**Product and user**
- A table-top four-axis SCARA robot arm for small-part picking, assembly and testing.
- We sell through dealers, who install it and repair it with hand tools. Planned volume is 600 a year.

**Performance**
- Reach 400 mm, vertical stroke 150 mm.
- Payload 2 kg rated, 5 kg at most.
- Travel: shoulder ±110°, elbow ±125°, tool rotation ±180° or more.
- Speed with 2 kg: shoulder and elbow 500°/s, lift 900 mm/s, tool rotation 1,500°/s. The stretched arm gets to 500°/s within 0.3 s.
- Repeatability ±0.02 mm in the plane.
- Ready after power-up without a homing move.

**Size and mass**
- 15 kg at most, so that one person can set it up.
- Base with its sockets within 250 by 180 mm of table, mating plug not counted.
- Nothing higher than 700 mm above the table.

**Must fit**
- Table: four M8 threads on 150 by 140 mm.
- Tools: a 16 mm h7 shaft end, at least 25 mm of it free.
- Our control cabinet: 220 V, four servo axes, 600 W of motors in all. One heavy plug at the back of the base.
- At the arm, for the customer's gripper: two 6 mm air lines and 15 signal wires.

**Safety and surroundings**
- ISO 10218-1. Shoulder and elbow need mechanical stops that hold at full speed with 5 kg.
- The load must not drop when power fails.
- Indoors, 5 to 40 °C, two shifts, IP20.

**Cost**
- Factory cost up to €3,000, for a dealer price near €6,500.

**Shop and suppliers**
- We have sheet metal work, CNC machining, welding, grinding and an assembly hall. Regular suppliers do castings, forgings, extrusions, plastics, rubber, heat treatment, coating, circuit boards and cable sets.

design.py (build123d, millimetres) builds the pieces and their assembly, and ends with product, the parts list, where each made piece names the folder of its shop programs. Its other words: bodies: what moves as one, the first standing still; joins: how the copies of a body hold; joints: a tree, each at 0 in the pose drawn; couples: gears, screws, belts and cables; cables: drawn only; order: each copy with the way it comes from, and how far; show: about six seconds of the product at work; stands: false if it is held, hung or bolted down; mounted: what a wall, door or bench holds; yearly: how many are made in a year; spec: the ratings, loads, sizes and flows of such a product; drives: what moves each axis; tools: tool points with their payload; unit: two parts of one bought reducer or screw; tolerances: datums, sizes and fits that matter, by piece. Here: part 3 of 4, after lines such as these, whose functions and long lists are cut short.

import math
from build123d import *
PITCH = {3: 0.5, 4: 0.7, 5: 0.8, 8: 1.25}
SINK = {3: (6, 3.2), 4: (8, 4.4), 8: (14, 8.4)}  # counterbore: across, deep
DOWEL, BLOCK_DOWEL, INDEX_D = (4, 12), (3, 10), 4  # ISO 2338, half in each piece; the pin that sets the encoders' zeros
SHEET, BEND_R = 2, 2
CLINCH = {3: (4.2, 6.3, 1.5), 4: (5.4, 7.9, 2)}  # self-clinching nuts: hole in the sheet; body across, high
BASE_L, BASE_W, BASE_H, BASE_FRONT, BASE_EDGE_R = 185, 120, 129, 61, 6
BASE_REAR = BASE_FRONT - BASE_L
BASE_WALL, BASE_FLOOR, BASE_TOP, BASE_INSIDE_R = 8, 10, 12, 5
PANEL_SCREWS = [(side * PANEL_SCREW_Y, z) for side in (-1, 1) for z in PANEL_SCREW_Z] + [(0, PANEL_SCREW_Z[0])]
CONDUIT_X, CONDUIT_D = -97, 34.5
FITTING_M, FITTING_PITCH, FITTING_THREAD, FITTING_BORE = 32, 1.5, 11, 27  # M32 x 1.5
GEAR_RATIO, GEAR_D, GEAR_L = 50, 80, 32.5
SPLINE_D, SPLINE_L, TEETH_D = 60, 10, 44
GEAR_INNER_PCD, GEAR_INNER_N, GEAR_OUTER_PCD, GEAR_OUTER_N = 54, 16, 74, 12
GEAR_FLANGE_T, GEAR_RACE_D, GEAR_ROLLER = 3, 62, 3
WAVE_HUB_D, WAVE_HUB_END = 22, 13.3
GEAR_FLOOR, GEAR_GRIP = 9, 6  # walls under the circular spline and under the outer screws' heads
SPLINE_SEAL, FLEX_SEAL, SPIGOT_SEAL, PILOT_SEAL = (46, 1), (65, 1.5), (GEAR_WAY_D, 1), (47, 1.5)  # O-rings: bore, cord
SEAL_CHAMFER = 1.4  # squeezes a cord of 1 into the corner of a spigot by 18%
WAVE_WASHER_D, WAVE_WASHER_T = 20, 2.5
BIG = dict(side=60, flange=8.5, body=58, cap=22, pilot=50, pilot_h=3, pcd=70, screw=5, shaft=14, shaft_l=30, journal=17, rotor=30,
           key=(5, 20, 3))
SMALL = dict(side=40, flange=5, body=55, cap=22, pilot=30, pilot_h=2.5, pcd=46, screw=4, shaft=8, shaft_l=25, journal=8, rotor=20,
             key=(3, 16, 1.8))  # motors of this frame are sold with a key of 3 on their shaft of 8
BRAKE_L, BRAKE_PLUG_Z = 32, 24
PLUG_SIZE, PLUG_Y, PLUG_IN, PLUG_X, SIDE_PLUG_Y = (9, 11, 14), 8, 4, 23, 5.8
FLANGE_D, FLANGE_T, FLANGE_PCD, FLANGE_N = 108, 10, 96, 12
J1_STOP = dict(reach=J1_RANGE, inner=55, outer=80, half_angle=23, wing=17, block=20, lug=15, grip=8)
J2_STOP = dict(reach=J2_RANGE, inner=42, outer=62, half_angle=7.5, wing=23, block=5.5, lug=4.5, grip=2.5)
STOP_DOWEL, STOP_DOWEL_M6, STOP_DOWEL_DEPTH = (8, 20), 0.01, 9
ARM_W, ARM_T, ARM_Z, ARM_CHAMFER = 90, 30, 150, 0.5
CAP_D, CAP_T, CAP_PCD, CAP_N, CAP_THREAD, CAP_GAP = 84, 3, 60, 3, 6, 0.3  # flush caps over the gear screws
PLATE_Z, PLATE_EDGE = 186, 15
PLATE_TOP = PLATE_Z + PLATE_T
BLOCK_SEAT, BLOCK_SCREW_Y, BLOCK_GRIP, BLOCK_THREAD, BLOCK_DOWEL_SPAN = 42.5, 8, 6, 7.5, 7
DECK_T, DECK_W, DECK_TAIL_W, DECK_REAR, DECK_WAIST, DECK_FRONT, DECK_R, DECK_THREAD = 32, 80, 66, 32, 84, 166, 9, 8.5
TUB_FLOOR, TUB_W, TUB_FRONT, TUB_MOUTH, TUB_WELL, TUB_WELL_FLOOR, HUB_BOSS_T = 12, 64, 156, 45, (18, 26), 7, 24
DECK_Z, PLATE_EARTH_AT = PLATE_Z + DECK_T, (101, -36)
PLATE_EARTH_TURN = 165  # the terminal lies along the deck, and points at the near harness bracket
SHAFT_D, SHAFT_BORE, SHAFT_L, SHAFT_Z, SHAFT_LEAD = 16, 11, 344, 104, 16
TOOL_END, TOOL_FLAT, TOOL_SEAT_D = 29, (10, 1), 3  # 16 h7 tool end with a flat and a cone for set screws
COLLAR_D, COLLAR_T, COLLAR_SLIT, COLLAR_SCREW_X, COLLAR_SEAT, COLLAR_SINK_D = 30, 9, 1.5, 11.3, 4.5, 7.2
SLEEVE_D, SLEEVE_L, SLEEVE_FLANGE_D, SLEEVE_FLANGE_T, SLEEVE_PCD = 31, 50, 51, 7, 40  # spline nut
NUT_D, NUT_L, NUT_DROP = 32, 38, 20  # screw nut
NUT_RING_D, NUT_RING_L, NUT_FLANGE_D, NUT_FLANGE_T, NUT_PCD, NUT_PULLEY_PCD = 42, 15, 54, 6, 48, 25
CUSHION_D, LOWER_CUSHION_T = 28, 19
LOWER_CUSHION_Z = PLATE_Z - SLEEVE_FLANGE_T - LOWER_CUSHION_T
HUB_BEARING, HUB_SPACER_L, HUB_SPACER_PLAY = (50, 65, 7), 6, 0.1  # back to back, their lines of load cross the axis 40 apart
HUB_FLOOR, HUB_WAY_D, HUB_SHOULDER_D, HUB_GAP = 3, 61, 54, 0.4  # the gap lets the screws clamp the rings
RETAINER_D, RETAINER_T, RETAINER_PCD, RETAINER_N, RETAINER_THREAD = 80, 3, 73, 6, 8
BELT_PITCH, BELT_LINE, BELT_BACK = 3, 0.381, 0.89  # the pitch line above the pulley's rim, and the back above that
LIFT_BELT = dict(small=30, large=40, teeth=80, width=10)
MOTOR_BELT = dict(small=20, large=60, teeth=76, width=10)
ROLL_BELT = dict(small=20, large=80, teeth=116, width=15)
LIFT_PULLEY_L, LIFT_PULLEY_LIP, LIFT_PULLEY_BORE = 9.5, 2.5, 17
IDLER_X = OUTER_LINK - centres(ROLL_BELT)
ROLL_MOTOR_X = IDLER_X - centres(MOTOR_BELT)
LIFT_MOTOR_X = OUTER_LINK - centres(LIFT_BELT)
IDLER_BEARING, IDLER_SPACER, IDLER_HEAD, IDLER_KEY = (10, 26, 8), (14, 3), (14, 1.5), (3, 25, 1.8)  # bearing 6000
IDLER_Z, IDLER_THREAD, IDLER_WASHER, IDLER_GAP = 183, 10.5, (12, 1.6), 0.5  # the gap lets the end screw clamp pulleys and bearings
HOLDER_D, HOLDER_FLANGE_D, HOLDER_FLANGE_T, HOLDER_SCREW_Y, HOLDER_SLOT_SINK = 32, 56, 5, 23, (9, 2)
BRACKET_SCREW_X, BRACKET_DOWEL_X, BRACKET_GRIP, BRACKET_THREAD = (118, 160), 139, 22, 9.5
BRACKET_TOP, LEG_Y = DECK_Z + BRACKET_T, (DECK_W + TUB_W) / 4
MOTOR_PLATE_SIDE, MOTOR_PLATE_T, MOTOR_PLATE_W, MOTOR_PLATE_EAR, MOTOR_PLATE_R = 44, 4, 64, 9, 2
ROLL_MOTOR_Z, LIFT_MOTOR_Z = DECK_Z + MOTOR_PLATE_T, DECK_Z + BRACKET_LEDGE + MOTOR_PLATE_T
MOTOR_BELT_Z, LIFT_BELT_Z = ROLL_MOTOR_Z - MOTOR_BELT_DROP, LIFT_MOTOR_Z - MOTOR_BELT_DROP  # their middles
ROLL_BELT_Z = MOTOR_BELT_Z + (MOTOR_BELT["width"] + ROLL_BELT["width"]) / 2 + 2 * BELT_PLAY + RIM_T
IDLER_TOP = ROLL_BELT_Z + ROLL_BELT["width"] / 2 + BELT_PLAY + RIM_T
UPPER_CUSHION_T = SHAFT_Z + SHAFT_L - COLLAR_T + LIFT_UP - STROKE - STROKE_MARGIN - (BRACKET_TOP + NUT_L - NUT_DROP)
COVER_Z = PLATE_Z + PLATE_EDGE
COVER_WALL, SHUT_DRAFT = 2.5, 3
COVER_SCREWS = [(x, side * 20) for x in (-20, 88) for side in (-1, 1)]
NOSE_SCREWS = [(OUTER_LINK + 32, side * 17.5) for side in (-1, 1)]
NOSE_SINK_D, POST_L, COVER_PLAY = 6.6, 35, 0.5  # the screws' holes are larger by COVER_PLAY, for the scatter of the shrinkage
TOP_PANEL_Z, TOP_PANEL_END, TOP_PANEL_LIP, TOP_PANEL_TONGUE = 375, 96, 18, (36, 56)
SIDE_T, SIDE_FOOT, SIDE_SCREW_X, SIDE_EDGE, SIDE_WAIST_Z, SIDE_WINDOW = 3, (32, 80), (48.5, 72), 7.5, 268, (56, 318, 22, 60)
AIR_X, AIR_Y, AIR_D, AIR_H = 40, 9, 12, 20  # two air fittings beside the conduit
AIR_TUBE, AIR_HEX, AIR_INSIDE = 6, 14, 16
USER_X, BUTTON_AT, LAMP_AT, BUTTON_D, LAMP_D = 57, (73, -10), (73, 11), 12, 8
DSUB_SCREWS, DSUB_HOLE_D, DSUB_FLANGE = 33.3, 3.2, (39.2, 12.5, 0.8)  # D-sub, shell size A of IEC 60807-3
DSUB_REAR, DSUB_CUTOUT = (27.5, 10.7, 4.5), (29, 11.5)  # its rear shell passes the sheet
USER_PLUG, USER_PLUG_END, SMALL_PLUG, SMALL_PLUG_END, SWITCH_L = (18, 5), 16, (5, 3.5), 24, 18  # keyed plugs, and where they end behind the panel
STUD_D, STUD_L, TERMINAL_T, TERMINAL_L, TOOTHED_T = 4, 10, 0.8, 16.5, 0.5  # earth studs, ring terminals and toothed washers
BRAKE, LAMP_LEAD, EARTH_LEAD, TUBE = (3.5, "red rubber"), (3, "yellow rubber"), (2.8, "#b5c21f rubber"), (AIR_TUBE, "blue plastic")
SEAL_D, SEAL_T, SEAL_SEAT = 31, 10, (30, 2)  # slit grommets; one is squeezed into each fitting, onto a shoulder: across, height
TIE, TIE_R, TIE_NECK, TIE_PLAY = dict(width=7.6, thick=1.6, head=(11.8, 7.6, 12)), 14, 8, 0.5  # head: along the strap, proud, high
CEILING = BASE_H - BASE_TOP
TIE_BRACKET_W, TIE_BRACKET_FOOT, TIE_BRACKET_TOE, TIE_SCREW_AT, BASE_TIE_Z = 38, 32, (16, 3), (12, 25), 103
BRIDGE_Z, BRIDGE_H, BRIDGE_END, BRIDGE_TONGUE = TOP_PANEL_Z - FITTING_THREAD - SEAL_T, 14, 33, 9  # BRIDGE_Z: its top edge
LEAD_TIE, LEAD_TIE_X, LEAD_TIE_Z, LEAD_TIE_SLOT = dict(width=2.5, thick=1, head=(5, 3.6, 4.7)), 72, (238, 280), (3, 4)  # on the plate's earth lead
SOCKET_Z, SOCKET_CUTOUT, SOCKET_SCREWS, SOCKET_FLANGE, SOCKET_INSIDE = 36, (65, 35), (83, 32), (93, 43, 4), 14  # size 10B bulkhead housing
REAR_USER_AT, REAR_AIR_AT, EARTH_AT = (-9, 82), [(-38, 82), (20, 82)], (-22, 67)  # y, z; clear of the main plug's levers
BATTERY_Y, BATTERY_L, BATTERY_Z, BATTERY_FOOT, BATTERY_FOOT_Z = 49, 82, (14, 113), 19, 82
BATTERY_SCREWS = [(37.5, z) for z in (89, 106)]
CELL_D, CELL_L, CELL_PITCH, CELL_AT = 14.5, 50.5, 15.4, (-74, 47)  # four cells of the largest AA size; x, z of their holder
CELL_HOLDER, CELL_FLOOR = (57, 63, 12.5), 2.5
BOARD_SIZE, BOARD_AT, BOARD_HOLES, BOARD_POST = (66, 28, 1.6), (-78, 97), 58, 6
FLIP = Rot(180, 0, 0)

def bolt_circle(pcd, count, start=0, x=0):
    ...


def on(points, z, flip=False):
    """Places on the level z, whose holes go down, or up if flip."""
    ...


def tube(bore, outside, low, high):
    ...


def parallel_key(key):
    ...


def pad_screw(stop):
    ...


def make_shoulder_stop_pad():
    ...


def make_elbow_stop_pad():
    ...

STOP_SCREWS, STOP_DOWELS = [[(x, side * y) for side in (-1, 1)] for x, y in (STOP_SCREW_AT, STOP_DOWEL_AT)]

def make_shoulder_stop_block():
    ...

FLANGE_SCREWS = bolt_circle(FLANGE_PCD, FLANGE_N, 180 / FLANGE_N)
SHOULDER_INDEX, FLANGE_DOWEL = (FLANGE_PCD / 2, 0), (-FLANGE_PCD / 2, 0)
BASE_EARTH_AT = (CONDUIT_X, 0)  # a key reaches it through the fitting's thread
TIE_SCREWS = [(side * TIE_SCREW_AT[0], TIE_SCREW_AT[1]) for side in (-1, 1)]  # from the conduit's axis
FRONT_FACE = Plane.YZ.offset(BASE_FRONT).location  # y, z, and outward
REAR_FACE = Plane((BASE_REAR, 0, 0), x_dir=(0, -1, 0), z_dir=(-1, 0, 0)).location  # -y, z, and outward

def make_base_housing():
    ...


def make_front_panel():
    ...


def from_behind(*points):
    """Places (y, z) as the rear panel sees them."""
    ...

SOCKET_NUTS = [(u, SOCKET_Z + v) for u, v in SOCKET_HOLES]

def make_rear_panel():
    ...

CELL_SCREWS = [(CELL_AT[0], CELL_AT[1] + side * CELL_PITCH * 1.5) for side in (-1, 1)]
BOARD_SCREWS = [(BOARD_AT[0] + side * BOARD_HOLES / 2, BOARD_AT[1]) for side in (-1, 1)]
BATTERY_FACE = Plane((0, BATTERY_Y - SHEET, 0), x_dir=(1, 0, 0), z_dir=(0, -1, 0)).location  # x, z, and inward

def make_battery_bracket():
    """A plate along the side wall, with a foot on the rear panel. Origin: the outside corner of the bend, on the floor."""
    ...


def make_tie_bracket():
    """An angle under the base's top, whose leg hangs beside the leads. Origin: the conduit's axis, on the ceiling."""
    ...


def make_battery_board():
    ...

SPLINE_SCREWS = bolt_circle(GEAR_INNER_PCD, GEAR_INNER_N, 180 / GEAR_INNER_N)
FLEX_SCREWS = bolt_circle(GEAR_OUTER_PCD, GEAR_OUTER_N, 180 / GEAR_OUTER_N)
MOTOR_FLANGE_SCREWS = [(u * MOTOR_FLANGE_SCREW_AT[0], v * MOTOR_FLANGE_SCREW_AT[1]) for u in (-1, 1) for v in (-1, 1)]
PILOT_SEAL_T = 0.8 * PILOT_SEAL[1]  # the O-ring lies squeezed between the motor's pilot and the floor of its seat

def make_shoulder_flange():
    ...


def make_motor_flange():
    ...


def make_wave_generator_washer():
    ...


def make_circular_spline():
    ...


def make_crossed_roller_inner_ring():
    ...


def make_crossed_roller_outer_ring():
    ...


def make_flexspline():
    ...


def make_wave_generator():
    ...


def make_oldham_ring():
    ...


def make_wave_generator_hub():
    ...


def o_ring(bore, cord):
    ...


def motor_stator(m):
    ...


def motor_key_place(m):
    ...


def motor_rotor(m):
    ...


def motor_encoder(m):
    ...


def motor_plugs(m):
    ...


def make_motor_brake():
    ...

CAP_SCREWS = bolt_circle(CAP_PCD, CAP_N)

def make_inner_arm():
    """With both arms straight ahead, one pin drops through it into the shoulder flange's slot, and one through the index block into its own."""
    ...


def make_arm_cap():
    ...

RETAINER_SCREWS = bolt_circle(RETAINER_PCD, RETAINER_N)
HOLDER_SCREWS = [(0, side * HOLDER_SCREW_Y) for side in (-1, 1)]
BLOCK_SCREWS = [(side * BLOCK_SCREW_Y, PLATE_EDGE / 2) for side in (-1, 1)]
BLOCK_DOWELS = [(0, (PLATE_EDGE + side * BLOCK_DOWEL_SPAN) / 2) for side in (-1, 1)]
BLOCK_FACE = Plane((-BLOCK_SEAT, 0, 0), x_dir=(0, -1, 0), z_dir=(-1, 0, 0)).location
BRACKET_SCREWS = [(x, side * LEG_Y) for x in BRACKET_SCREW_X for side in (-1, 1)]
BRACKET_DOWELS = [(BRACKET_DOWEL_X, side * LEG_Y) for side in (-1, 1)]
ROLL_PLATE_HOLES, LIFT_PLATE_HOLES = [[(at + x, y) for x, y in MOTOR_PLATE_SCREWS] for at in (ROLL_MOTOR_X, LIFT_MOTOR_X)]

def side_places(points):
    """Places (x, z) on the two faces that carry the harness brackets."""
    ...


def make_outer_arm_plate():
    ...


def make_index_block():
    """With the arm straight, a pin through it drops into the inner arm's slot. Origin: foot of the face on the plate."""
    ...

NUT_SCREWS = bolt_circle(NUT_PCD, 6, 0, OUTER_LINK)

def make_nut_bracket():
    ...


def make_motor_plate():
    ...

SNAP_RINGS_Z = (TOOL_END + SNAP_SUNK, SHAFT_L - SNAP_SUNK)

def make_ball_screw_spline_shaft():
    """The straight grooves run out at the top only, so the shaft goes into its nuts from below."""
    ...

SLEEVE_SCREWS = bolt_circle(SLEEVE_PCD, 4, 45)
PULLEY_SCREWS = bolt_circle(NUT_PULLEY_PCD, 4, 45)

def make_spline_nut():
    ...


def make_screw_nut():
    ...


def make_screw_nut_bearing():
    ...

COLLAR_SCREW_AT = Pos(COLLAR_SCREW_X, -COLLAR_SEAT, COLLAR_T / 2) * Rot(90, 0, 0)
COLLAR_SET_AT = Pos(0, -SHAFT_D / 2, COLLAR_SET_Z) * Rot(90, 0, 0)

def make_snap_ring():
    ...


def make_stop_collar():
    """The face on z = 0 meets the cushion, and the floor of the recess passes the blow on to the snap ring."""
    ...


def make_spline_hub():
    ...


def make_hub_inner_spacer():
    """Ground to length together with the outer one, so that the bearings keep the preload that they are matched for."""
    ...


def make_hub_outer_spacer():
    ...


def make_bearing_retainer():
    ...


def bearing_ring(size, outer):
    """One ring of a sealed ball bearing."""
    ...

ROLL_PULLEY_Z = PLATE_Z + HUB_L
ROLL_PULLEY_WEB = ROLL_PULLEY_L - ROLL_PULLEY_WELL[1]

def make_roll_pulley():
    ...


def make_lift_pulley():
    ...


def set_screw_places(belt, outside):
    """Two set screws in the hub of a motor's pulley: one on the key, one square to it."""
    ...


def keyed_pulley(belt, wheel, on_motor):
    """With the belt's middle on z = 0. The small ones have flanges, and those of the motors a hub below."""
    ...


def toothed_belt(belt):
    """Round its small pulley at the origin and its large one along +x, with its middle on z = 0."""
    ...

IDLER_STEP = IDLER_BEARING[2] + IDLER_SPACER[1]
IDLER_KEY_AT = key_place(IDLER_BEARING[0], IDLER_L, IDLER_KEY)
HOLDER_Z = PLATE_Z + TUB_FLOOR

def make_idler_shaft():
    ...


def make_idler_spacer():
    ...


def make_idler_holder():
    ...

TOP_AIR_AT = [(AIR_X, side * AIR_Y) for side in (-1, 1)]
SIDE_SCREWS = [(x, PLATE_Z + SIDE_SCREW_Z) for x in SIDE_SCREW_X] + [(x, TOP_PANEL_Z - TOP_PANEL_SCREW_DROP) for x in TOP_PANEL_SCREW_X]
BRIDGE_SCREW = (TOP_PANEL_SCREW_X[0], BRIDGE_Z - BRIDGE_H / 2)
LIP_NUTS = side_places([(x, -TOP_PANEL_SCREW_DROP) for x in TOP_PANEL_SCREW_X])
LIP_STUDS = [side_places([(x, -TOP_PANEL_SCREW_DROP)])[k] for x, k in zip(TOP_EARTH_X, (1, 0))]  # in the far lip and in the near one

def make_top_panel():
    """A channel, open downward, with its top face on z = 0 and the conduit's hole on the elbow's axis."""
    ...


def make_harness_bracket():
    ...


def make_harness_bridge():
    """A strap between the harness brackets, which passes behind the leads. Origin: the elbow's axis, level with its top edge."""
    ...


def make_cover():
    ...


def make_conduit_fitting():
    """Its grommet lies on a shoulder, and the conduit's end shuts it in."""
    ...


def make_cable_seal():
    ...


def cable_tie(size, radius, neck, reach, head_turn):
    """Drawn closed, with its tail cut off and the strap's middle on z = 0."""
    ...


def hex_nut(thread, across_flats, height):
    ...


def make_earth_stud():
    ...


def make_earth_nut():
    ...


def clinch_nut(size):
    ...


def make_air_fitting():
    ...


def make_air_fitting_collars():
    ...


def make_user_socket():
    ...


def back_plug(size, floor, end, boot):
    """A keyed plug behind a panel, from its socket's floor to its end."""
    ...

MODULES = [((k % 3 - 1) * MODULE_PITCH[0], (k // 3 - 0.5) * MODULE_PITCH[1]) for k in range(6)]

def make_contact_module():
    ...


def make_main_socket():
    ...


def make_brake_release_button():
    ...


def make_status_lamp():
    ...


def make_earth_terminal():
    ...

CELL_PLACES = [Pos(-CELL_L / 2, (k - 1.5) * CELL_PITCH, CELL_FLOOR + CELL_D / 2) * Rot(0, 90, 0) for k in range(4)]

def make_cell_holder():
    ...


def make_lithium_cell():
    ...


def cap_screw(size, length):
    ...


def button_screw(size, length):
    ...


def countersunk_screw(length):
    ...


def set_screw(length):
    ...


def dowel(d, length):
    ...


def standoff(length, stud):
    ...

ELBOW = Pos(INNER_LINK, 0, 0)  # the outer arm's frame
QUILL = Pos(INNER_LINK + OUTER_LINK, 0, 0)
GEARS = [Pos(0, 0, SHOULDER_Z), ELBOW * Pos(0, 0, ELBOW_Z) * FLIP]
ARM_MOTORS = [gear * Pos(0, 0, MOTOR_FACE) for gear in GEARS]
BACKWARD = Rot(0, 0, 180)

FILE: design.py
WRIST_MOTORS = ROLL_MOTOR, LIFT_MOTOR = [ELBOW * Pos(x, 0, z) * FLIP for x, z in ((ROLL_MOTOR_X, ROLL_MOTOR_Z), (LIFT_MOTOR_X, LIFT_MOTOR_Z))]
ARM_ENCODERS = [motor * BACKWARD * Pos(0, 0, -BIG["body"]) for motor in ARM_MOTORS]
ROLL_BRAKE, LIFT_BRAKE = [motor * BACKWARD * Pos(0, 0, -SMALL["body"]) for motor in WRIST_MOTORS]
ROLL_ENCODER, LIFT_ENCODER = [brake * Pos(0, 0, -BRAKE_L) for brake in (ROLL_BRAKE, LIFT_BRAKE)]
MOTOR_PLATE_HOLES = on(ROLL_PLATE_HOLES, ROLL_MOTOR_Z) + on(LIFT_PLATE_HOLES, LIFT_MOTOR_Z)
CAPS = [Pos(0, 0, ARM_Z + ARM_T - CAP_T), ELBOW * Pos(0, 0, ARM_Z + CAP_T) * FLIP]
HUB_BEARINGS = [QUILL * Pos(0, 0, PLATE_Z + HUB_FLOOR + k * (HUB_BEARING[2] + HUB_SPACER_L)) for k in (0, 1)]
IDLER = ELBOW * Pos(IDLER_X, 0, IDLER_Z)
MOTOR_PULLEYS = [(ELBOW * Pos(ROLL_MOTOR_X, 0, MOTOR_BELT_Z), MOTOR_BELT), (ELBOW * Pos(LIFT_MOTOR_X, 0, LIFT_BELT_Z), LIFT_BELT)]
PINION = ELBOW * Pos(IDLER_X, 0, ROLL_BELT_Z)
COLLARS = [QUILL * Pos(0, 0, SHAFT_Z + TOOL_END + COLLAR_T) * Rot(0, 180, 0), QUILL * Pos(0, 0, SHAFT_Z + SHAFT_L - COLLAR_T)]
TOP = ELBOW * Pos(0, 0, TOP_PANEL_Z)
REAR = REAR_FACE * Pos(0, 0, SHEET)
FITTINGS = [Pos(CONDUIT_X, 0, BASE_H), TOP]
SEAL_WAYS = [Location(), Pos(0, 0, SEAL_T) * Rot(0, 180, 0)]  # the leads rise out of the base, and come down into the arm
TIE_BRACKET, BRIDGE = Pos(CONDUIT_X, 0, CEILING), ELBOW * Pos(0, 0, BRIDGE_Z)
TIES = [Pos(CONDUIT_X, 0, BASE_TIE_Z), BRIDGE * Pos(0, 0, TIE["width"] / 2) * Rot(0, 0, 90)]
LEAD_TIE_Y = (EARTH_LEAD[0] - DECK_TAIL_W) / 2  # the plate's earth lead lies on the near bracket
PAD_SCREWS = [at * Pos(*pad_screw(stop), z - stop["grip"]) * FLIP for at, stop, z in ((Location(), J1_STOP, ARM_Z), (ELBOW, J2_STOP, PLATE_Z))]
AIR_FITTINGS = [REAR * Pos(*at) for at in from_behind(*REAR_AIR_AT)] + [TOP * Pos(*at) for at in TOP_AIR_AT]
USER_SOCKETS = [REAR * Pos(*from_behind(REAR_USER_AT)[0]), TOP * Pos(USER_X, 0) * Rot(0, 0, 90)]
JACK_POSTS = [place * Pos(side * DSUB_SCREWS / 2, 0) for place in USER_SOCKETS for side in (-1, 1)]
INSIDE = Pos(0, 0, -SHEET) * FLIP  # from a sheet's face to its back
EARTHS = [REAR * Pos(*from_behind(EARTH_AT)[0]) * INSIDE] + [TOP * at * INSIDE * Rot(0, 0, turn) for at, turn in zip(LIP_STUDS, (-90, 90))]
FRAME_EARTHS = [Pos(*BASE_EARTH_AT, BASE_FLOOR) * Rot(0, 0, -90), ELBOW * Pos(*PLATE_EARTH_AT, DECK_Z) * Rot(0, 0, PLATE_EARTH_TURN)]
TERMINALS = EARTHS + [place * Pos(0, 0, TOOTHED_T) for place in FRAME_EARTHS]
CELLS = BATTERY_FACE * Pos(*CELL_AT)
BOARD = BATTERY_FACE * Pos(*BOARD_AT, BOARD_POST)
WASHER_T, JACK_POST_L, POST_STUD = 0.8, 5, 6
IN_CORNER = Pos(0, 0, SEAL_CHAMFER * (1 - math.sqrt(0.5)))  # the middle of a squeezed O-ring

if __name__ == "__main__":
    m3x6, m3x12, m3x16 = [cap_screw(3, length) for length in (6, 12, 16)]
    m4x8, m4x10, m4x12, m4x16, m4x20, m4x30 = [cap_screw(4, length) for length in (8, 10, 12, 16, 20, 30)]
    m5x12, m5x16, m5x20, m8x25 = [cap_screw(*size) for size in ((5, 12), (5, 16), (5, 20), (8, 25))]
    b3x8, b3x10, b4x8, b4x16 = [button_screw(*size) for size in ((3, 8), (3, 10), (4, 8), (4, 16))]
    c3x6, c3x8, grub, long_grub = countersunk_screw(6), countersunk_screw(8), set_screw(4), set_screw(6)
    pin, block_pin, snap_ring = dowel(*DOWEL), dowel(*BLOCK_DOWEL), make_snap_ring()
    jack_post, jack_nut, cover_post = standoff(JACK_POST_L, POST_STUD), hex_nut(3, 5.5, 2.4), standoff(POST_L, POST_STUD)
    clinch_m3, clinch_m4, board_post = clinch_nut(3), clinch_nut(4), tube(3, CLINCH[3][0], 0, SHEET + BOARD_POST)
    stud, terminal, earth_nut = make_earth_stud(), make_earth_terminal(), make_earth_nut()
    circular_spline, flexspline, wave_generator = make_circular_spline(), make_flexspline(), make_wave_generator()
    oldham_ring, wave_hub, brake = make_oldham_ring(), make_wave_generator_hub(), make_motor_brake()
    inner_ring, outer_ring = make_crossed_roller_inner_ring(), make_crossed_roller_outer_ring()
    big_stator, big_rotor, big_encoder, big_plugs = motor_stator(BIG), motor_rotor(BIG), motor_encoder(BIG), motor_plugs(BIG)
    small_stator, small_rotor, small_encoder, small_plugs = motor_stator(SMALL), motor_rotor(SMALL), motor_encoder(SMALL), motor_plugs(SMALL)
    motor_flange, wave_washer = make_motor_flange(), make_wave_generator_washer()
    big_key, small_key = parallel_key(BIG["key"]), parallel_key(SMALL["key"])
    spline_seal, flex_seal, spigot_seal, pilot_seal = [o_ring(*size) for size in (SPLINE_SEAL, FLEX_SEAL, SPIGOT_SEAL, PILOT_SEAL)]
    arm_cap, stop_pin = make_arm_cap(), dowel(STOP_DOWEL[0] + STOP_DOWEL_M6, STOP_DOWEL[1])
    harness_tie = cable_tie(TIE, TIE_R, TIE_NECK, TIE_R + SHEET, -90)
    lead_tie = cable_tie(LEAD_TIE, EARTH_LEAD[0] / 2, LEAD_TIE_SLOT[0], EARTH_LEAD[0] / 2 + SIDE_T, 0)
    washer, toothed_washer = tube(4.3, 9, 0, WASHER_T), tube(4.3, 8, 0, TOOTHED_T)
    hub_inner, hub_outer, idler_inner, idler_outer = [bearing_ring(size, outer) for size in (HUB_BEARING, IDLER_BEARING) for outer in (False, True)]
    motor_plate, harness_bracket, module = make_motor_plate(), make_harness_bracket(), make_contact_module()
    spacer, collar = make_idler_spacer(), make_stop_collar()
    fitting, air_fitting, air_collars, air_nut = make_conduit_fitting(), make_air_fitting(), make_air_fitting_collars(), hex_nut(AIR_D, AIR_HEX, 3)
    user_socket, cell, seal = make_user_socket(), make_lithium_cell(), make_cable_seal()
    user_plug, small_plug = back_plug(USER_PLUG, DSUB_REAR[2], USER_PLUG_END, 7), back_plug(SMALL_PLUG, SWITCH_L - PLUG_IN, SMALL_PLUG_END, 7.5)
    assembly = Compound(children=[
        Location() * make_base_housing(),  # Base housing-1
        FRONT_FACE * make_front_panel(),  # Front panel-1
        REAR_FACE * make_rear_panel(),  # Rear panel-1
        *[face * place * b3x8 for face in (FRONT_FACE, REAR_FACE) for place in on(PANEL_SCREWS, SHEET)],  # Panel screw
        Pos(0, 0, BASE_H) * make_shoulder_flange(),  # Shoulder flange-1
        *[place * m5x20 for place in on(FLANGE_SCREWS, BASE_H + FLANGE_T)],  # Shoulder flange screw
        Pos(*FLANGE_DOWEL, BASE_H - DOWEL[1] / 2) * pin,  # Shoulder flange dowel-1
        *[place * stop_pin for place in on(STOP_DOWELS, BASE_H - STOP_DOWEL_DEPTH)],  # Shoulder stop dowel
        Pos(0, 0, BASE_H) * make_shoulder_stop_block(),  # Shoulder stop block-1
        *[place * m8x25 for place in on(STOP_SCREWS, BASE_H + J1_STOP["block"] - SINK[8][1])],  # Shoulder stop screw
        *[gear * circular_spline for gear in GEARS],  # Circular spline
        *[gear * inner_ring for gear in GEARS],  # Crossed roller bearing inner ring
        *[gear * outer_ring for gear in GEARS],  # Crossed roller bearing outer ring
        *[gear * flexspline for gear in GEARS],  # Flexspline
        *[gear * wave_generator for gear in GEARS],  # Wave generator
        *[gear * oldham_ring for gear in GEARS],  # Oldham ring
        *[gear * wave_hub for gear in GEARS],  # Wave generator hub
        *[gear * Pos(0, 0, 0.375 * SPLINE_SEAL[1]) * spline_seal for gear in GEARS],  # Circular spline O-ring
        *[gear * Pos(0, 0, GEAR_L - 0.375 * FLEX_SEAL[1]) * flex_seal for gear in GEARS],  # Flexspline O-ring
        *[gear * place * m3x12 for gear in GEARS for place in on(SPLINE_SCREWS, SINK[3][1] - GEAR_FLOOR, flip=True)],  # Circular spline screw
        *[gear * place * m3x16 for gear in GEARS for place in on(FLEX_SCREWS, GEAR_L + GEAR_GRIP)],  # Flexspline screw
        *[gear * Pos(0, 0, -GEAR_FLOOR) * motor_flange for gear in GEARS],  # Motor flange
        *[gear * Pos(0, 0, -GEAR_FLOOR) * IN_CORNER * spigot_seal for gear in GEARS],  # Motor flange O-ring
        *[motor * Pos(0, 0, BIG["pilot_h"] + PILOT_SEAL_T / 2) * pilot_seal for motor in ARM_MOTORS],  # Arm motor O-ring
        *[motor * place * m4x16 for motor in ARM_MOTORS for place in on(MOTOR_FLANGE_SCREWS, 0, flip=True)],  # Motor flange screw
        *[motor * big_stator for motor in ARM_MOTORS],  # Arm motor stator
        *[motor * big_rotor for motor in ARM_MOTORS],  # Arm motor rotor
        *[place * big_encoder for place in ARM_ENCODERS],  # Arm motor encoder
        *[place * big_plugs for place in ARM_ENCODERS],  # Arm motor plugs
        *[motor * place * m5x16 for motor in ARM_MOTORS for place in on(bolt_circle(BIG["pcd"], 4, 45), -BIG["flange"], flip=True)],  # Arm motor screw
        *[motor * motor_key_place(BIG) * big_key for motor in ARM_MOTORS],  # Parallel key
        *[gear * Pos(0, 0, WAVE_HUB_END) * wave_washer for gear in GEARS],  # Wave generator washer
        *[gear * Pos(0, 0, WAVE_HUB_END + WAVE_WASHER_T) * m5x12 for gear in GEARS],  # Wave generator screw with thread lock
        Pos(0, 0, ARM_Z) * make_inner_arm(),  # Inner arm-1
        *[cap * arm_cap for cap in CAPS],  # Arm cap
        *[cap * place * c3x8 for cap in CAPS for place in on(CAP_SCREWS, CAP_T - 0.04)],  # Arm cap screw
        Pos(0, 0, ARM_Z) * make_shoulder_stop_pad(),  # Shoulder stop pad-1
        PAD_SCREWS[0] * m3x16,  # Shoulder pad screw with thread lock-1
        ELBOW * Pos(0, 0, PLATE_Z) * make_elbow_stop_pad(),  # Elbow stop pad-1
        PAD_SCREWS[1] * b3x8,  # Elbow pad screw with thread lock-1
        ELBOW * Pos(0, 0, PLATE_Z) * make_outer_arm_plate(),  # Outer arm plate-1

        ELBOW * Pos(-BLOCK_SEAT, 0, PLATE_Z) * make_index_block(),  # Index block-1
        *[ELBOW * Pos(0, 0, PLATE_Z) * BLOCK_FACE * place * m4x12 for place in on(BLOCK_SCREWS, BLOCK_GRIP)],  # Index block screw
        *[ELBOW * Pos(0, 0, PLATE_Z) * BLOCK_FACE * place * block_pin for place in on(BLOCK_DOWELS, -BLOCK_DOWEL[1] / 2)],  # Index block dowel
        *[place * hub_outer for place in HUB_BEARINGS],  # Hub bearing outer ring
        *[place * hub_inner for place in HUB_BEARINGS],  # Hub bearing inner ring
        HUB_BEARINGS[0] * Pos(0, 0, HUB_BEARING[2]) * make_hub_inner_spacer(),  # Hub inner spacer-1
        HUB_BEARINGS[0] * Pos(0, 0, HUB_BEARING[2]) * make_hub_outer_spacer(),  # Hub outer spacer-1
        QUILL * Pos(0, 0, PLATE_Z + HUB_BOSS_T + HUB_GAP) * make_bearing_retainer(),  # Bearing retainer-1
        *[QUILL * place * b3x10 for place in on(RETAINER_SCREWS, PLATE_Z + HUB_BOSS_T + HUB_GAP + RETAINER_T)],  # Retainer screw
        QUILL * Pos(0, 0, PLATE_Z) * make_spline_hub(),  # Spline hub-1
        QUILL * Pos(0, 0, ROLL_PULLEY_Z) * make_roll_pulley(),  # Roll pulley-1
        *[QUILL * place * m4x20 for place in on(SLEEVE_SCREWS, ROLL_PULLEY_Z + ROLL_PULLEY_WEB)],  # Roll pulley screw
        QUILL * Pos(0, 0, PLATE_Z) * make_spline_nut(),  # Spline nut-1
        *[QUILL * place * m4x10 for place in on(SLEEVE_SCREWS, PLATE_Z - SLEEVE_FLANGE_T + SINK[4][1], flip=True)],  # Spline nut screw with thread lock
        QUILL * Pos(0, 0, BRACKET_TOP) * make_screw_nut(),  # Ball screw nut-1
        QUILL * Pos(0, 0, BRACKET_TOP) * make_screw_nut_bearing(),  # Ball screw nut bearing-1
        *[ELBOW * place * m3x12 for place in on(NUT_SCREWS, BRACKET_TOP + NUT_FLANGE_T)],  # Nut flange screw
        QUILL * Pos(0, 0, BRACKET_TOP - NUT_DROP) * make_lift_pulley(),  # Lift pulley-1
        *[QUILL * place * m3x12 for place in on(PULLEY_SCREWS, BRACKET_TOP - NUT_DROP - LIFT_PULLEY_L + SINK[3][1], flip=True)],  # Lift pulley screw
        QUILL * Pos(0, 0, SHAFT_Z) * make_ball_screw_spline_shaft(),  # Ball screw spline shaft-1
        *[place * collar for place in COLLARS],  # Stop collar
        *[place * COLLAR_SCREW_AT * m4x12 for place in COLLARS],  # Collar screw
        *[place * COLLAR_SET_AT * Pos(0, 0, 6) * long_grub for place in COLLARS],  # Collar set screw
        *[QUILL * Pos(0, 0, SHAFT_Z + z) * snap_ring for z in SNAP_RINGS_Z],  # Snap ring
        QUILL * Pos(0, 0, LOWER_CUSHION_Z) * tube(SHAFT_D + 1, SLEEVE_D, 0, LOWER_CUSHION_T),  # Lower cushion-1
        QUILL * Pos(0, 0, BRACKET_TOP + NUT_L - NUT_DROP) * tube(SHAFT_D + 1, CUSHION_D, 0, UPPER_CUSHION_T),  # Upper cushion-1
        ELBOW * Pos(IDLER_X, 0, HOLDER_Z) * make_idler_holder(),  # Idler holder-1
        *[ELBOW * Pos(IDLER_X, 0, 0) * place * b4x16 for place in on(HOLDER_SCREWS, PLATE_Z + HOLDER_SLOT_SINK[1], flip=True)],  # Idler holder screw
        IDLER * make_idler_shaft(),  # Idler shaft-1
        *[IDLER * Pos(0, 0, k * IDLER_STEP) * idler_outer for k in (0, 1)],  # Idler bearing outer ring
        *[IDLER * Pos(0, 0, k * IDLER_STEP) * idler_inner for k in (0, 1)],  # Idler bearing inner ring
        *[IDLER * Pos(0, 0, k * IDLER_STEP + IDLER_BEARING[2]) * spacer for k in (0, 1)],  # Idler spacer
        IDLER * IDLER_KEY_AT * parallel_key(IDLER_KEY),  # Idler key-1
        ELBOW * Pos(IDLER_X, 0, MOTOR_BELT_Z) * keyed_pulley(MOTOR_BELT, "large", False),  # Idler pulley-1
        PINION * keyed_pulley(ROLL_BELT, "small", False),  # Idler pinion-1
        ELBOW * Pos(IDLER_X, 0, IDLER_TOP) * tube(4.3, IDLER_WASHER[0], 0, IDLER_WASHER[1]),  # Idler washer-1
        ELBOW * Pos(IDLER_X, 0, IDLER_TOP + IDLER_WASHER[1]) * m4x10,  # Idler end screw with thread lock-1
        MOTOR_PULLEYS[0][0] * keyed_pulley(MOTOR_BELT, "small", True),  # Roll motor pulley-1
        MOTOR_PULLEYS[1][0] * keyed_pulley(LIFT_BELT, "small", True),  # Lift motor pulley-1
        *[motor * motor_key_place(SMALL) * small_key for motor in WRIST_MOTORS],  # Wrist motor key
        *[place * at * grub for place, belt in MOTOR_PULLEYS for at in set_screw_places(belt, 4)],  # Set screw
        MOTOR_PULLEYS[0][0] * toothed_belt(MOTOR_BELT),  # Roll motor belt-1
        MOTOR_PULLEYS[1][0] * toothed_belt(LIFT_BELT),  # Lift belt-1
        PINION * toothed_belt(ROLL_BELT),  # Roll belt-1
        ELBOW * Pos(0, 0, DECK_Z) * make_nut_bracket(),  # Nut bracket-1
        *[ELBOW * place * pin for place in on(BRACKET_DOWELS, DECK_Z - DOWEL[1] / 2)],  # Nut bracket dowel
        *[ELBOW * place * m4x30 for place in on(BRACKET_SCREWS, DECK_Z - BRACKET_GRIP, flip=True)],  # Nut bracket screw
        *[motor * FLIP * Pos(0, 0, -MOTOR_PLATE_T) * motor_plate for motor in WRIST_MOTORS],  # Motor plate
        *[ELBOW * place * washer for place in MOTOR_PLATE_HOLES],  # Motor plate washer
        *[ELBOW * place * Pos(0, 0, WASHER_T) * m4x12 for place in MOTOR_PLATE_HOLES],  # Motor plate screw
        ROLL_MOTOR * small_stator,  # Roll motor stator-1
        ROLL_MOTOR * small_rotor,  # Roll motor rotor-1
        ROLL_BRAKE * brake,  # Roll motor brake-1
        ROLL_ENCODER * small_encoder,  # Roll motor encoder-1
        ROLL_ENCODER * small_plugs,  # Roll motor plugs-1
        LIFT_MOTOR * small_stator,  # Lift motor stator-1
        LIFT_MOTOR * small_rotor,  # Lift motor rotor-1
        LIFT_BRAKE * brake,  # Lift motor brake-1
        LIFT_ENCODER * small_encoder,  # Lift motor encoder-1
        LIFT_ENCODER * small_plugs,  # Lift motor plugs-1
        *[motor * place * m4x10 for motor in WRIST_MOTORS for place in on(bolt_circle(SMALL["pcd"], 4, 45), -SMALL["flange"], flip=True)],  # Wrist motor screw
        *[ELBOW * Pos(0, y, PLATE_TOP) * Rot(90, 0, 0) * harness_bracket for y in (-DECK_TAIL_W / 2, DECK_TAIL_W / 2 + SIDE_T)],  # Harness bracket
        *[ELBOW * place * Pos(0, 0, SIDE_T) * b4x8 for place in side_places(SIDE_SCREWS)],  # Harness bracket screw with thread lock
        BRIDGE * make_harness_bridge(),  # Harness bridge-1
        *[ELBOW * place * INSIDE * clinch_m4 for place in side_places([BRIDGE_SCREW])],  # Harness bridge clinch nut
        *[ELBOW * place * Pos(0, 0, SIDE_T) * b4x8 for place in side_places([BRIDGE_SCREW])],  # Harness bridge screw with thread lock
        *[ELBOW * Pos(LEAD_TIE_X, LEAD_TIE_Y, z) * BACKWARD * lead_tie for z in LEAD_TIE_Z],  # Earth lead tie
        TOP * make_top_panel(),  # Top panel-1
        *[TOP * place * INSIDE * clinch_m4 for place in on(COVER_SCREWS, 0) + LIP_NUTS],  # Top panel clinch nut
        *[ELBOW * place * cover_post for place in on(NOSE_SCREWS, BRACKET_TOP)],  # Cover post
        ELBOW * Pos(0, 0, COVER_Z) * make_cover(),  # Cover-1
        *[TOP * place * b4x8 for place in on(COVER_SCREWS, COVER_WALL)],  # Cover screw
        *[ELBOW * place * b3x8 for place in on(NOSE_SCREWS, BRACKET_TOP + POST_L + COVER_WALL)],  # Nose screw
        *[place * fitting for place in FITTINGS],  # Conduit fitting
        *[place * Pos(0, 0, SEAL_SEAT[1]) * way * seal for place, way in zip(FITTINGS, SEAL_WAYS)],  # Cable seal
        TIE_BRACKET * make_tie_bracket(),  # Tie bracket-1
        *[TIE_BRACKET * place * INSIDE * clinch_m4 for place in on(TIE_SCREWS, 0)],  # Tie bracket clinch nut
        *[FITTINGS[0] * place * b4x16 for place in on(TIE_SCREWS, 0)],  # Tie bracket screw
        *[place * way * seal for place, way in zip((Pos(CONDUIT_X, 0, BASE_TIE_Z - SEAL_T / 2), BRIDGE), SEAL_WAYS)],  # Harness grommet
        *[place * harness_tie for place in TIES],  # Harness tie
        TOP * Pos(0, 0, -SHEET - 4) * hex_nut(FITTING_M, 36, 4),  # Conduit lock nut-1
        *[place * air_fitting for place in AIR_FITTINGS],  # Air fitting
        *[place * air_collars for place in AIR_FITTINGS],  # Air fitting collars
        *[place * Pos(0, 0, -SHEET - 3) * air_nut for place in AIR_FITTINGS],  # Air fitting nut
        *[place * user_socket for place in USER_SOCKETS],  # User socket
        *[place * user_plug for place in USER_SOCKETS],  # User socket plug
        *[place * Pos(0, 0, DSUB_FLANGE[2]) * jack_post for place in JACK_POSTS],  # Jack post
        *[place * INSIDE * Rot(0, 0, 90) * jack_nut for place in JACK_POSTS],  # Jack post nut
        TOP * Pos(*BUTTON_AT) * make_brake_release_button(),  # Brake release button-1
        TOP * Pos(*BUTTON_AT, -SHEET - 3) * hex_nut(BUTTON_D, 14, 3),  # Button nut-1
        TOP * Pos(*BUTTON_AT) * small_plug,  # Button plug-1
        TOP * Pos(*LAMP_AT) * make_status_lamp(),  # Status lamp-1
        TOP * Pos(*LAMP_AT) * small_plug,  # Lamp plug-1
        TOP * Pos(*LAMP_AT, -SHEET - 2) * hex_nut(LAMP_D, 10, 2),  # Lamp nut-1
        REAR * Pos(0, SOCKET_Z) * make_main_socket(),  # Main socket-1
        *[REAR * Pos(0, SOCKET_Z) * place * module for place in on(MODULES, -SOCKET_INSIDE)],  # Contact module
        *[REAR * place * m4x10 for place in on(SOCKET_NUTS, SOCKET_FLANGE[2])],  # Main socket screw
        *[REAR * place * INSIDE * clinch_m4 for place in on(SOCKET_NUTS, 0)],  # Rear panel clinch nut
        *[place * Pos(0, 0, -SHEET) * stud for place in EARTHS],  # Earth stud
        *[place * terminal for place in TERMINALS],  # Earth terminal
        *[place * Pos(0, 0, TERMINAL_T) * earth_nut for place in EARTHS],  # Earth nut
        *[place * toothed_washer for place in FRAME_EARTHS],  # Toothed washer
        *[place * Pos(0, 0, TOOTHED_T + TERMINAL_T) * m4x8 for place in FRAME_EARTHS],  # Earth screw
        Pos(BASE_REAR, BATTERY_Y, 0) * make_battery_bracket(),  # Battery bracket-1
        *[REAR_FACE * Pos(*at) * INSIDE * clinch_m4 for at in from_behind(*BATTERY_SCREWS)],  # Battery bracket clinch nut
        *[REAR * Pos(*at) * b4x8 for at in from_behind(*BATTERY_SCREWS)],  # Battery bracket screw
        CELLS * make_cell_holder(),  # Cell holder-1
        *[BATTERY_FACE * Pos(*at) * INSIDE * clinch_m3 for at in CELL_SCREWS],  # Cell holder clinch nut
        *[BATTERY_FACE * place * c3x6 for place in on(CELL_SCREWS, CELL_FLOOR - 0.24)],  # Cell holder screw
        *[CELLS * place * cell for place in CELL_PLACES],  # Lithium cell
        *[BATTERY_FACE * place * board_post for place in on(BOARD_SCREWS, -SHEET)],  # Board post
        BOARD * make_battery_board(),  # Battery board-1
        *[BATTERY_FACE * place * m3x6 for place in on(BOARD_SCREWS, BOARD_POST + BOARD_SIZE[2])],  # Board screw
    ])


# ================================================================ the product
def copies(name, last, first=1):
    return [f"{name}-{k}" for k in range(first, last + 1)]


def one(*names):
    return [f"{name}-1" for name in names]


def every(count, *names):
    return [copy for name in names for copy in copies(name, count)]


def nth(n, *names):
    return [f"{name}-{n}" for name in names]


def share(name, count, k):
    """The copies of the k-th of several like units."""
    return copies(name, count * (k + 1), count * k + 1)


def made(folder, material, finish):
    return {"folder": folder, "material": material, "finish": finish}


def bought(name, material, finish, grams, *threads, **more):
    return {"bought": name, "material": material, "finish": finish, "grams": grams, **({"threads": list(threads)} if threads else {}), **more}


def thread(size, z0, z1, at=(0, 0), male=False, pitch=None):
    return {"male": male, "d": size, "pitch": pitch or PITCH[size], "from": [*at, z0], "to": [*at, z1]}


def pulley_name(belt, wheel, more):
    return f"timing pulley 3GT, {belt[wheel]} teeth, {belt['width']} mm belt, {more}"


def motor_pulley(belt, grams):
    taps = [{"male": False, "d": 3, "pitch": PITCH[3], "from": list(a.position), "to": list(b.position)}
            for a, b in zip(set_screw_places(belt, 0.3), set_screw_places(belt, 4.5))]
    return bought(pulley_name(belt, "small", "flanged, bore 8 with keyway"), "aluminium 6061", "aluminium", grams, *taps)


def belt_unit(belt, grams):
    name = f"timing belt 3GT, 3 mm pitch, {belt['width']} wide, endless, {BELT_PITCH * belt['teeth']} long, {belt['teeth']} teeth"
    return bought(name, "rubber", "black rubber", grams, flexible=True)


def key_unit(key, grams):
    return bought("parallel key DIN6885 A {0} x {0} x {1}, steel C45".format(*key), "steel C45", "bright steel", grams)


def tie_unit(size, length, newtons, grams, **more):
    return bought(f"nylon cable tie, {size['width']} wide, {length} long, {newtons} N", "PA66", "black plastic", grams, **more)


def black(size):
    return {"bought": size, "finish": "blackened steel"}


def bright(size):
    return {"bought": size, "finish": "stainless steel"}


def plated(size):
    return {"bought": size, "finish": "zinc steel"}


def nitrile(size):
    return {"bought": "ORING {:g}x{:g}".format(*size), "material": "rubber NBR", "finish": "black rubber"}


ALU, STAINLESS, SATIN, GREY = "aluminium 6061-T6", "stainless steel 304", "anodised aluminium", "#a9a8a3 anodised aluminium"
URETHANE, GROMMET = "TPU", "slit multi-cable grommet 31 x 10, for 12 leads"
GEAR = "strain wave reducer, hat type 17 with crossed roller bearing and Oldham coupling, 50 to 1, 21 N m, peak 44 N m"
ARM_MOTOR = "AC servo motor 60 frame, 220 V 200 W, 0.64 N m, 3000 rpm, 6500 rpm at most, shaft seal, 20-bit absolute encoder"
WRIST_MOTOR = ("AC servo motor 40 frame, 220 V 100 W, 0.32 N m, 3000 rpm, 6500 rpm at most, keyed shaft, 20-bit absolute encoder, "
               "spring-applied brake 24 V 0.32 N m")
SCREW_SPLINE = "ball screw spline 16 x 16, hollow, grade C5, with rotary screw nut 4.6 kN and flanged spline nut 42.9 N m"
HUB_BALLS = "thin section bearing 50 x 65 x 7, angular contact 25 degrees, matched back to back with light preload, sealed, 6.9 kN"
AIR, USER_SOCKET = "bulkhead push-in pneumatic fitting M12, 6 mm tube, 10 bar", "D-sub socket, 15 pins, 3 A, with a keyed crimp plug at its back"
BUTTON, LAMP = "panel push button 12 mm, momentary, flush, 2 A, with keyed plug", "panel indicator lamp 8 mm, LED, 24 V DC, with keyed plug"
MAIN_SOCKET = "heavy-duty connector, bulkhead housing 10B with earthed frame and six clip-in modules of 8 crimp pins, 250 V 10 A"
PIECES = {
    "Base housing": made("base_housing", "aluminium 6063-T6", SATIN),
    "Front panel": made("front_panel", STAINLESS, "stainless steel"),
    "Rear panel": made("rear_panel", "steel DC01", "zinc steel"),
    "Shoulder flange": made("shoulder_flange", ALU, SATIN),
    "Shoulder stop block": made("shoulder_stop_block", "steel C45", "blackened steel"),
    "Shoulder stop pad": made("shoulder_stop_pad", URETHANE, "#b9b9b7 rubber"),
    "Elbow stop pad": made("elbow_stop_pad", URETHANE, "black rubber"),
    "Motor flange": made("motor_flange", ALU, SATIN),
    "Wave generator washer": made("wave_generator_washer", "free-cutting steel 11SMnPb30", "blackened steel"),
    "Inner arm": made("inner_arm", ALU, GREY),
    "Arm cap": made("arm_cap", "aluminium 5052-H32", GREY),
    "Outer arm plate": made("outer_arm_plate", ALU, GREY),
    "Index block": made("index_block", ALU, SATIN),
    "Bearing retainer": made("bearing_retainer", "aluminium 7075-T6", SATIN),
    "Spline hub": made("spline_hub", "aluminium 7075-T6", SATIN),
    "Hub inner spacer": made("hub_inner_spacer", "steel C45", "bright steel"),
    "Hub outer spacer": made("hub_outer_spacer", "steel C45", "bright steel"),
    "Stop collar": made("stop_collar", "stainless steel 303", "stainless steel"),
    "Idler holder": made("idler_holder", "free-cutting steel 11SMnPb30", "blackened steel"),
    "Idler shaft": made("idler_shaft", "steel C45", "bright steel"),
    "Idler spacer": made("idler_spacer", "free-cutting steel 11SMnPb30", "blackened steel"),
    "Nut bracket": made("nut_bracket", ALU, SATIN),
    "Motor plate": made("motor_plate", "mild steel S235", "zinc steel"),
    "Harness bracket": made("harness_bracket", "mild steel S235", "zinc steel"),
    "Harness bridge": made("harness_bridge", "steel DC01", "zinc steel"),
    "Tie bracket": made("tie_bracket", "steel DC01", "zinc steel"),
    "Top panel": made("top_panel", "steel DC01", "zinc steel"),
    "Battery bracket": made("battery_bracket", "steel DC01", "zinc steel"),
    "Battery board": made("battery_board", "FR4", "green plastic"),
    "Cover": made("cover", "ABS", "#f4f4f6 plastic"),
    "Circular spline": bought(GEAR, "alloy steel", "blackened steel", 90, *[thread(3, 0, SPLINE_L - 2, at) for at in SPLINE_SCREWS]),
    "Crossed roller bearing inner ring": bought(GEAR, "bearing steel", "ground steel", 130),
    "Crossed roller bearing outer ring": bought(GEAR, "bearing steel", "blackened steel", 220,
                                                *[thread(3, GEAR_L - GEAR_FLANGE_T, GEAR_L - GEAR_FLANGE_T - 9, at) for at in FLEX_SCREWS]),
    "Flexspline": bought(GEAR, "alloy steel", "bright steel", 65),
    "Wave generator": bought(GEAR, "bearing steel", "ground steel", 45),
    "Oldham ring": bought(GEAR, "alloy steel", "blackened steel", 7),
    "Wave generator hub": bought(GEAR, "alloy steel", "bright steel", 48),
    "Circular spline O-ring": nitrile(SPLINE_SEAL), "Flexspline O-ring": nitrile(FLEX_SEAL),
    "Motor flange O-ring": nitrile(SPIGOT_SEAL), "Arm motor O-ring": nitrile(PILOT_SEAL),
    "Arm motor stator": bought(ARM_MOTOR, "aluminium", "black paint", 530),
    "Arm motor rotor": bought(ARM_MOTOR, "steel", "bright steel", 180, thread(5, BIG["shaft_l"], BIG["shaft_l"] - 12)),
    "Arm motor encoder": bought(ARM_MOTOR, "PA6-GF30", "dark grey plastic", 62),
    "Arm motor plugs": bought(ARM_MOTOR, "PA6", "white plastic", 8),
    "Roll motor stator": bought(WRIST_MOTOR, "aluminium", "black paint", 300),
    "Roll motor rotor": bought(WRIST_MOTOR, "steel", "bright steel", 85),
    "Roll motor brake": bought(WRIST_MOTOR, "steel", "grey steel", 200),
    "Roll motor encoder": bought(WRIST_MOTOR, "PA6-GF30", "dark grey plastic", 37),
    "Roll motor plugs": bought(WRIST_MOTOR, "PA6", "white plastic", 8),
    "Lift motor stator": bought(WRIST_MOTOR, "aluminium", "black paint", 300),
    "Lift motor rotor": bought(WRIST_MOTOR, "steel", "bright steel", 85),
    "Lift motor brake": bought(WRIST_MOTOR, "steel", "grey steel", 200),
    "Lift motor encoder": bought(WRIST_MOTOR, "PA6-GF30", "dark grey plastic", 37),
    "Lift motor plugs": bought(WRIST_MOTOR, "PA6", "white plastic", 8),
    "Parallel key": key_unit(BIG["key"], 3.7), "Wrist motor key": key_unit(SMALL["key"], 1.1), "Idler key": key_unit(IDLER_KEY, 1.7),
    "Ball screw spline shaft": bought(SCREW_SPLINE, "bearing steel", "ground steel", 245),
    "Spline nut": bought(SCREW_SPLINE, "bearing steel", "blackened steel", 230),
    "Ball screw nut": bought(SCREW_SPLINE, "bearing steel", "ground steel", 160, *[thread(3, -NUT_DROP, 7 - NUT_DROP, at) for at in PULLEY_SCREWS]),
    "Ball screw nut bearing": bought(SCREW_SPLINE, "bearing steel", "grey steel", 120),
    "Hub bearing outer ring": bought(HUB_BALLS, "bearing steel", "ground steel", 27),
    "Hub bearing inner ring": bought(HUB_BALLS, "bearing steel", "ground steel", 24),
    "Idler bearing outer ring": {"bought": "BEARING 6000"},
    "Idler bearing inner ring": {"bought": "BEARING 6000"},
    "Lift motor pulley": motor_pulley(LIFT_BELT, 24),
    "Roll motor pulley": motor_pulley(MOTOR_BELT, 12),
    "Idler pulley": bought(pulley_name(MOTOR_BELT, "large", "bore 10 with keyway"), "aluminium 6061", "aluminium", 68),
    "Idler pinion": bought(pulley_name(ROLL_BELT, "small", "flanged, steel, bore 10 with keyway"), "steel C45", "blackened steel", 23),
    "Roll pulley": bought(pulley_name(ROLL_BELT, "large", "recessed, hub 54, bore 31 H7, four holes on 40"), "aluminium 6061", "aluminium", 125),
    "Lift pulley": bought(pulley_name(LIFT_BELT, "large", "bore 17, recess 32 H7, four sunk holes on 25"), "aluminium 6061", "aluminium", 19),
    "Lift belt": belt_unit(LIFT_BELT, 6), "Roll motor belt": belt_unit(MOTOR_BELT, 5.7), "Roll belt": belt_unit(ROLL_BELT, 13),
    "Idler washer": bought("heavy washer DIN 7349 M4, 4.3 x 12 x 1.6, hardened 300 HV, zinc steel", "steel", "zinc steel", 1.2),
    "Snap ring": bought("round wire snap ring DIN 7993 A16, on a shaft 16, wire 1.6", "spring steel", "blackened steel", 0.73, flexible=True),
    "Shoulder stop dowel": bought("hardened dowel pin 8 m6 x 20, steel, ISO 8734", "bearing steel", "ground steel", 7.9),
    "Lower cushion": bought("urethane buffer sleeve 31 x 17 x 19, 90 Shore A", "TPU", "#523f33 rubber", 12),
    "Upper cushion": bought("urethane buffer sleeve 28 x 17 x 14, 90 Shore A", "TPU", "#b98a3a rubber", 6.5),
    "Conduit fitting": bought("swivelling conduit fitting M32 x 1.5 for corrugated conduit 34.5", "PA6", "black plastic", 26,
                              thread(FITTING_M, 0, -FITTING_THREAD, male=True, pitch=FITTING_PITCH)),
    "Cable seal": bought(GROMMET, "rubber NBR", "black rubber", 7), "Harness grommet": bought(GROMMET, "rubber NBR", "black rubber", 7),
    "Harness tie": tie_unit(TIE, 200, 540, 3.1), "Earth lead tie": tie_unit(LEAD_TIE, 100, 80, 0.3, flexible=True),
    "Conduit lock nut": bought("hex lock nut M32x1.5, 36 across flats, 4 high", "brass", "nickel", 12, thread(FITTING_M, 0, 4, pitch=FITTING_PITCH)),
    "Air fitting": bought(AIR, "brass", "nickel", 18, thread(AIR_D, 0, 2 - AIR_INSIDE, male=True, pitch=1)),
    "Air fitting collars": bought(AIR, "acetal (POM)", "black plastic", 0.4),
    "Air fitting nut": bought("hex lock nut M12x1, 14 across flats, 3 high", "brass", "nickel", 1.5, thread(AIR_D, 0, 3, pitch=1)),
    "User socket": bought(USER_SOCKET, "steel", "nickel", 8),
    "User socket plug": bought(USER_SOCKET, "PA6", "white plastic", 1),
    "Jack post": bought("male-female hexagon standoff M3 x 5 + 6, 5.5 across flats", "brass", "nickel", 1.2, thread(3, 0, -POST_STUD, male=True),
                        thread(3, JACK_POST_L, 0.5)),
    "Cover post": bought("hexagon spacer M3 x 35, male-female, brass", "brass", "brass", 7.8, thread(3, 0, -POST_STUD, male=True),
                         thread(3, POST_L, POST_L - 8)),
    "Brake release button": bought(BUTTON, STAINLESS, "stainless steel", 6, thread(BUTTON_D, 0, -12, male=True, pitch=0.75)),
    "Button nut": bought("hex panel nut M12x0.75", "brass", "nickel", 1.1, thread(BUTTON_D, 0, 3, pitch=0.75)),
    "Status lamp": bought(LAMP, "PC", "#d98a1e plastic", 4, thread(LAMP_D, 0, -16, male=True, pitch=0.75)),
    "Button plug": bought(BUTTON, "PA6", "white plastic", 0.4), "Lamp plug": bought(LAMP, "PA6", "white plastic", 0.4),
    "Lamp nut": bought("hex panel nut M8x0.75", "brass", "nickel", 0.6, thread(LAMP_D, 0, 2, pitch=0.75)),
    "Main socket": bought(MAIN_SOCKET, "aluminium A380", "grey paint", 130),
    "Contact module": bought(MAIN_SOCKET, "PC", "light grey plastic", 10),
    "Toothed washer": bought("serrated lock washer DIN 6798 A M4, 4.3 x 8 x 0.5", "spring steel", "zinc steel", 0.15),
    "Earth terminal": bought("crimp ring terminal M4, 0.5-1.5 mm2", "copper", "tin", 0.6),
    "Cell holder": bought("battery holder 4 x AA with clips, one lead a cell", "PP", "black plastic", 16),
    "Lithium cell": bought("lithium thionyl chloride primary cell ER14505, 3.6 V 2.4 Ah", "steel", "#5a3d8c plastic", 18),
    "Top panel clinch nut": plated("CLINCH M4"), "Rear panel clinch nut": plated("CLINCH M4"), "Battery bracket clinch nut": plated("CLINCH M4"),
    "Harness bridge clinch nut": plated("CLINCH M4"), "Tie bracket clinch nut": plated("CLINCH M4"),
    "Cell holder clinch nut": plated("CLINCH M3"), "Board post": plated("STANDOFF M3x8"), "Earth stud": plated("STUD M4x10"),
    "Earth nut": plated("ISO10511 M4"), "Jack post nut": plated("ISO4032 M3"),
    # Every screw of the gears, motors, pulleys, collars and stops is set with medium thread lock.
    "Motor plate washer": bright("ISO7089 M4"), "Set screw": black("ISO4026 M3x4"), "Collar set screw": black("ISO4026 M3x6"),
    "Shoulder flange dowel": bright("ISO2338 4x12"), "Nut bracket dowel": bright("ISO2338 4x12"), "Index block dowel": bright("ISO2338 3x10"),
    "Panel screw": bright("ISO7380 M3x8"), "Nose screw": bright("ISO7380 M3x8"), "Retainer screw": black("ISO7380 M3x10"),
    "Cover screw": bright("ISO7380 M4x8"), "Battery bracket screw": bright("ISO7380 M4x8"),
    "Harness bracket screw with thread lock": bright("ISO7380 M4x8"), "Idler holder screw": black("ISO7380 M4x16"),
    "Harness bridge screw with thread lock": bright("ISO7380 M4x8"), "Tie bracket screw": black("ISO7380 M4x16"),
    "Shoulder pad screw with thread lock": black("ISO4762 M3x16"), "Elbow pad screw with thread lock": bright("ISO7380 M3x8"),
    "Arm cap screw": bright("ISO10642 M3x8"), "Cell holder screw": bright("ISO10642 M3x6"), "Board screw": bright("ISO4762 M3x6"),
    "Circular spline screw": black("ISO4762 M3x12"), "Nut flange screw": black("ISO4762 M3x12"), "Lift pulley screw": black("ISO4762 M3x12"),
    "Flexspline screw": black("ISO4762 M3x16"), "Earth screw": plated("ISO4762 M4x8"),
    "Wrist motor screw": black("ISO4762 M4x10"), "Main socket screw": black("ISO4762 M4x10"),
    "Spline nut screw with thread lock": black("ISO4762 M4x10"), "Idler end screw with thread lock": black("ISO4762 M4x10"),
    "Collar screw": black("ISO4762 M4x12"), "Motor plate screw": black("ISO4762 M4x12"), "Index block screw": black("ISO4762 M4x12"),
    "Motor flange screw": black("ISO4762 M4x16"), "Roll pulley screw": black("ISO4762 M4x20"), "Nut bracket screw": black("ISO4762 M4x30"),
    "Wave generator screw with thread lock": black("ISO4762 M5x12"),
    "Arm motor screw": black("ISO4762 M5x16"), "Shoulder flange screw": black("ISO4762 M5x20"), "Shoulder stop screw": black("ISO4762 M8x25"),
}
WAVE_PARTS = ("Wave generator", "Oldham ring", "Wave generator hub")
WRIST_PARTS = ("stator", "brake", "encoder", "plugs")


def drive_case(k):
    """What stands still with the motor of the shoulder (0) or the elbow (1)."""
    return (nth(k + 1, "Circular spline", "Crossed roller bearing inner ring", "Circular spline O-ring", "Motor flange", "Motor flange O-ring",
                "Arm motor O-ring", "Arm motor stator", "Arm motor encoder", "Arm motor plugs")
            + share("Circular spline screw", GEAR_INNER_N, k) + share("Motor flange screw", 4, k) + share("Arm motor screw", 4, k))


def drive_rotor(k):
    return nth(k + 1, "Arm motor rotor", "Parallel key", *WAVE_PARTS, "Wave generator washer", "Wave generator screw with thread lock")

BODIES = {
    "base": one("Base housing") + drive_case(0),
    "shoulder rotor": drive_rotor(0),
    "inner arm": one("Inner arm", "Shoulder stop pad", "Shoulder pad screw with thread lock") + copies("Flexspline screw", 2 * GEAR_OUTER_N)
    + copies("Arm cap screw", 2 * CAP_N) + every(2, "Crossed roller bearing outer ring", "Flexspline", "Flexspline O-ring", "Arm cap"),
    "outer arm": drive_case(1)
    + one("Outer arm plate", "Index block", "Bearing retainer", "Hub outer spacer", "Ball screw nut bearing", "Idler holder", "Nut bracket")
    + one("Lift belt", "Roll motor belt", "Roll belt", *[f"{axis} motor {part}" for axis in ("Roll", "Lift") for part in WRIST_PARTS])
    + one("Top panel", "Cover", "Conduit lock nut", "Brake release button", "Button nut", "Button plug", "Status lamp", "Lamp nut", "Lamp plug")
    + nth(2, "Conduit fitting", "Cable seal", "User socket", "User socket plug", "Toothed washer", "Earth screw") + nth(5, "Earth terminal")
    + [c for name in ("Earth stud", "Earth terminal", "Earth nut") for c in copies(name, 3, 2)]
    + [c for name in ("Air fitting", "Air fitting collars", "Air fitting nut", "Jack post", "Jack post nut") for c in share(name, 2, 1)]
    + every(2, "Index block screw", "Hub bearing outer ring", "Idler holder screw", "Idler bearing outer ring", "Motor plate", "Harness bracket")
    + every(2, "Cover post", "Nose screw", "Index block dowel", "Nut bracket dowel") + one("Elbow stop pad", "Elbow pad screw with thread lock")
    + one("Harness bridge") + nth(2, "Harness grommet", "Harness tie")
    + every(2, "Harness bridge clinch nut", "Harness bridge screw with thread lock", "Earth lead tie")
    + every(4, "Nut bracket screw", "Cover screw") + every(6, "Retainer screw", "Nut flange screw")
    + every(8, "Motor plate washer", "Motor plate screw", "Wrist motor screw", "Harness bracket screw with thread lock", "Top panel clinch nut"),
    "elbow rotor": drive_rotor(1),
    "spline hub": one("Spline hub", "Hub inner spacer", "Roll pulley", "Spline nut", "Lower cushion") + copies("Hub bearing inner ring", 2)
    + every(4, "Roll pulley screw", "Spline nut screw with thread lock"),
    "quill": one("Ball screw spline shaft") + every(2, "Stop collar", "Collar screw", "Collar set screw", "Snap ring"),
    "screw nut": one("Ball screw nut", "Lift pulley", "Upper cushion") + copies("Lift pulley screw", 4),
    "lift rotor": one("Lift motor rotor", "Lift motor pulley") + nth(2, "Wrist motor key") + share("Set screw", 2, 1),
    "idler": one("Idler shaft", "Idler key", "Idler pulley", "Idler pinion", "Idler washer", "Idler end screw with thread lock")
    + every(2, "Idler bearing inner ring", "Idler spacer"),
    "roll rotor": one("Roll motor rotor", "Roll motor pulley", "Wrist motor key") + share("Set screw", 2, 0),
}
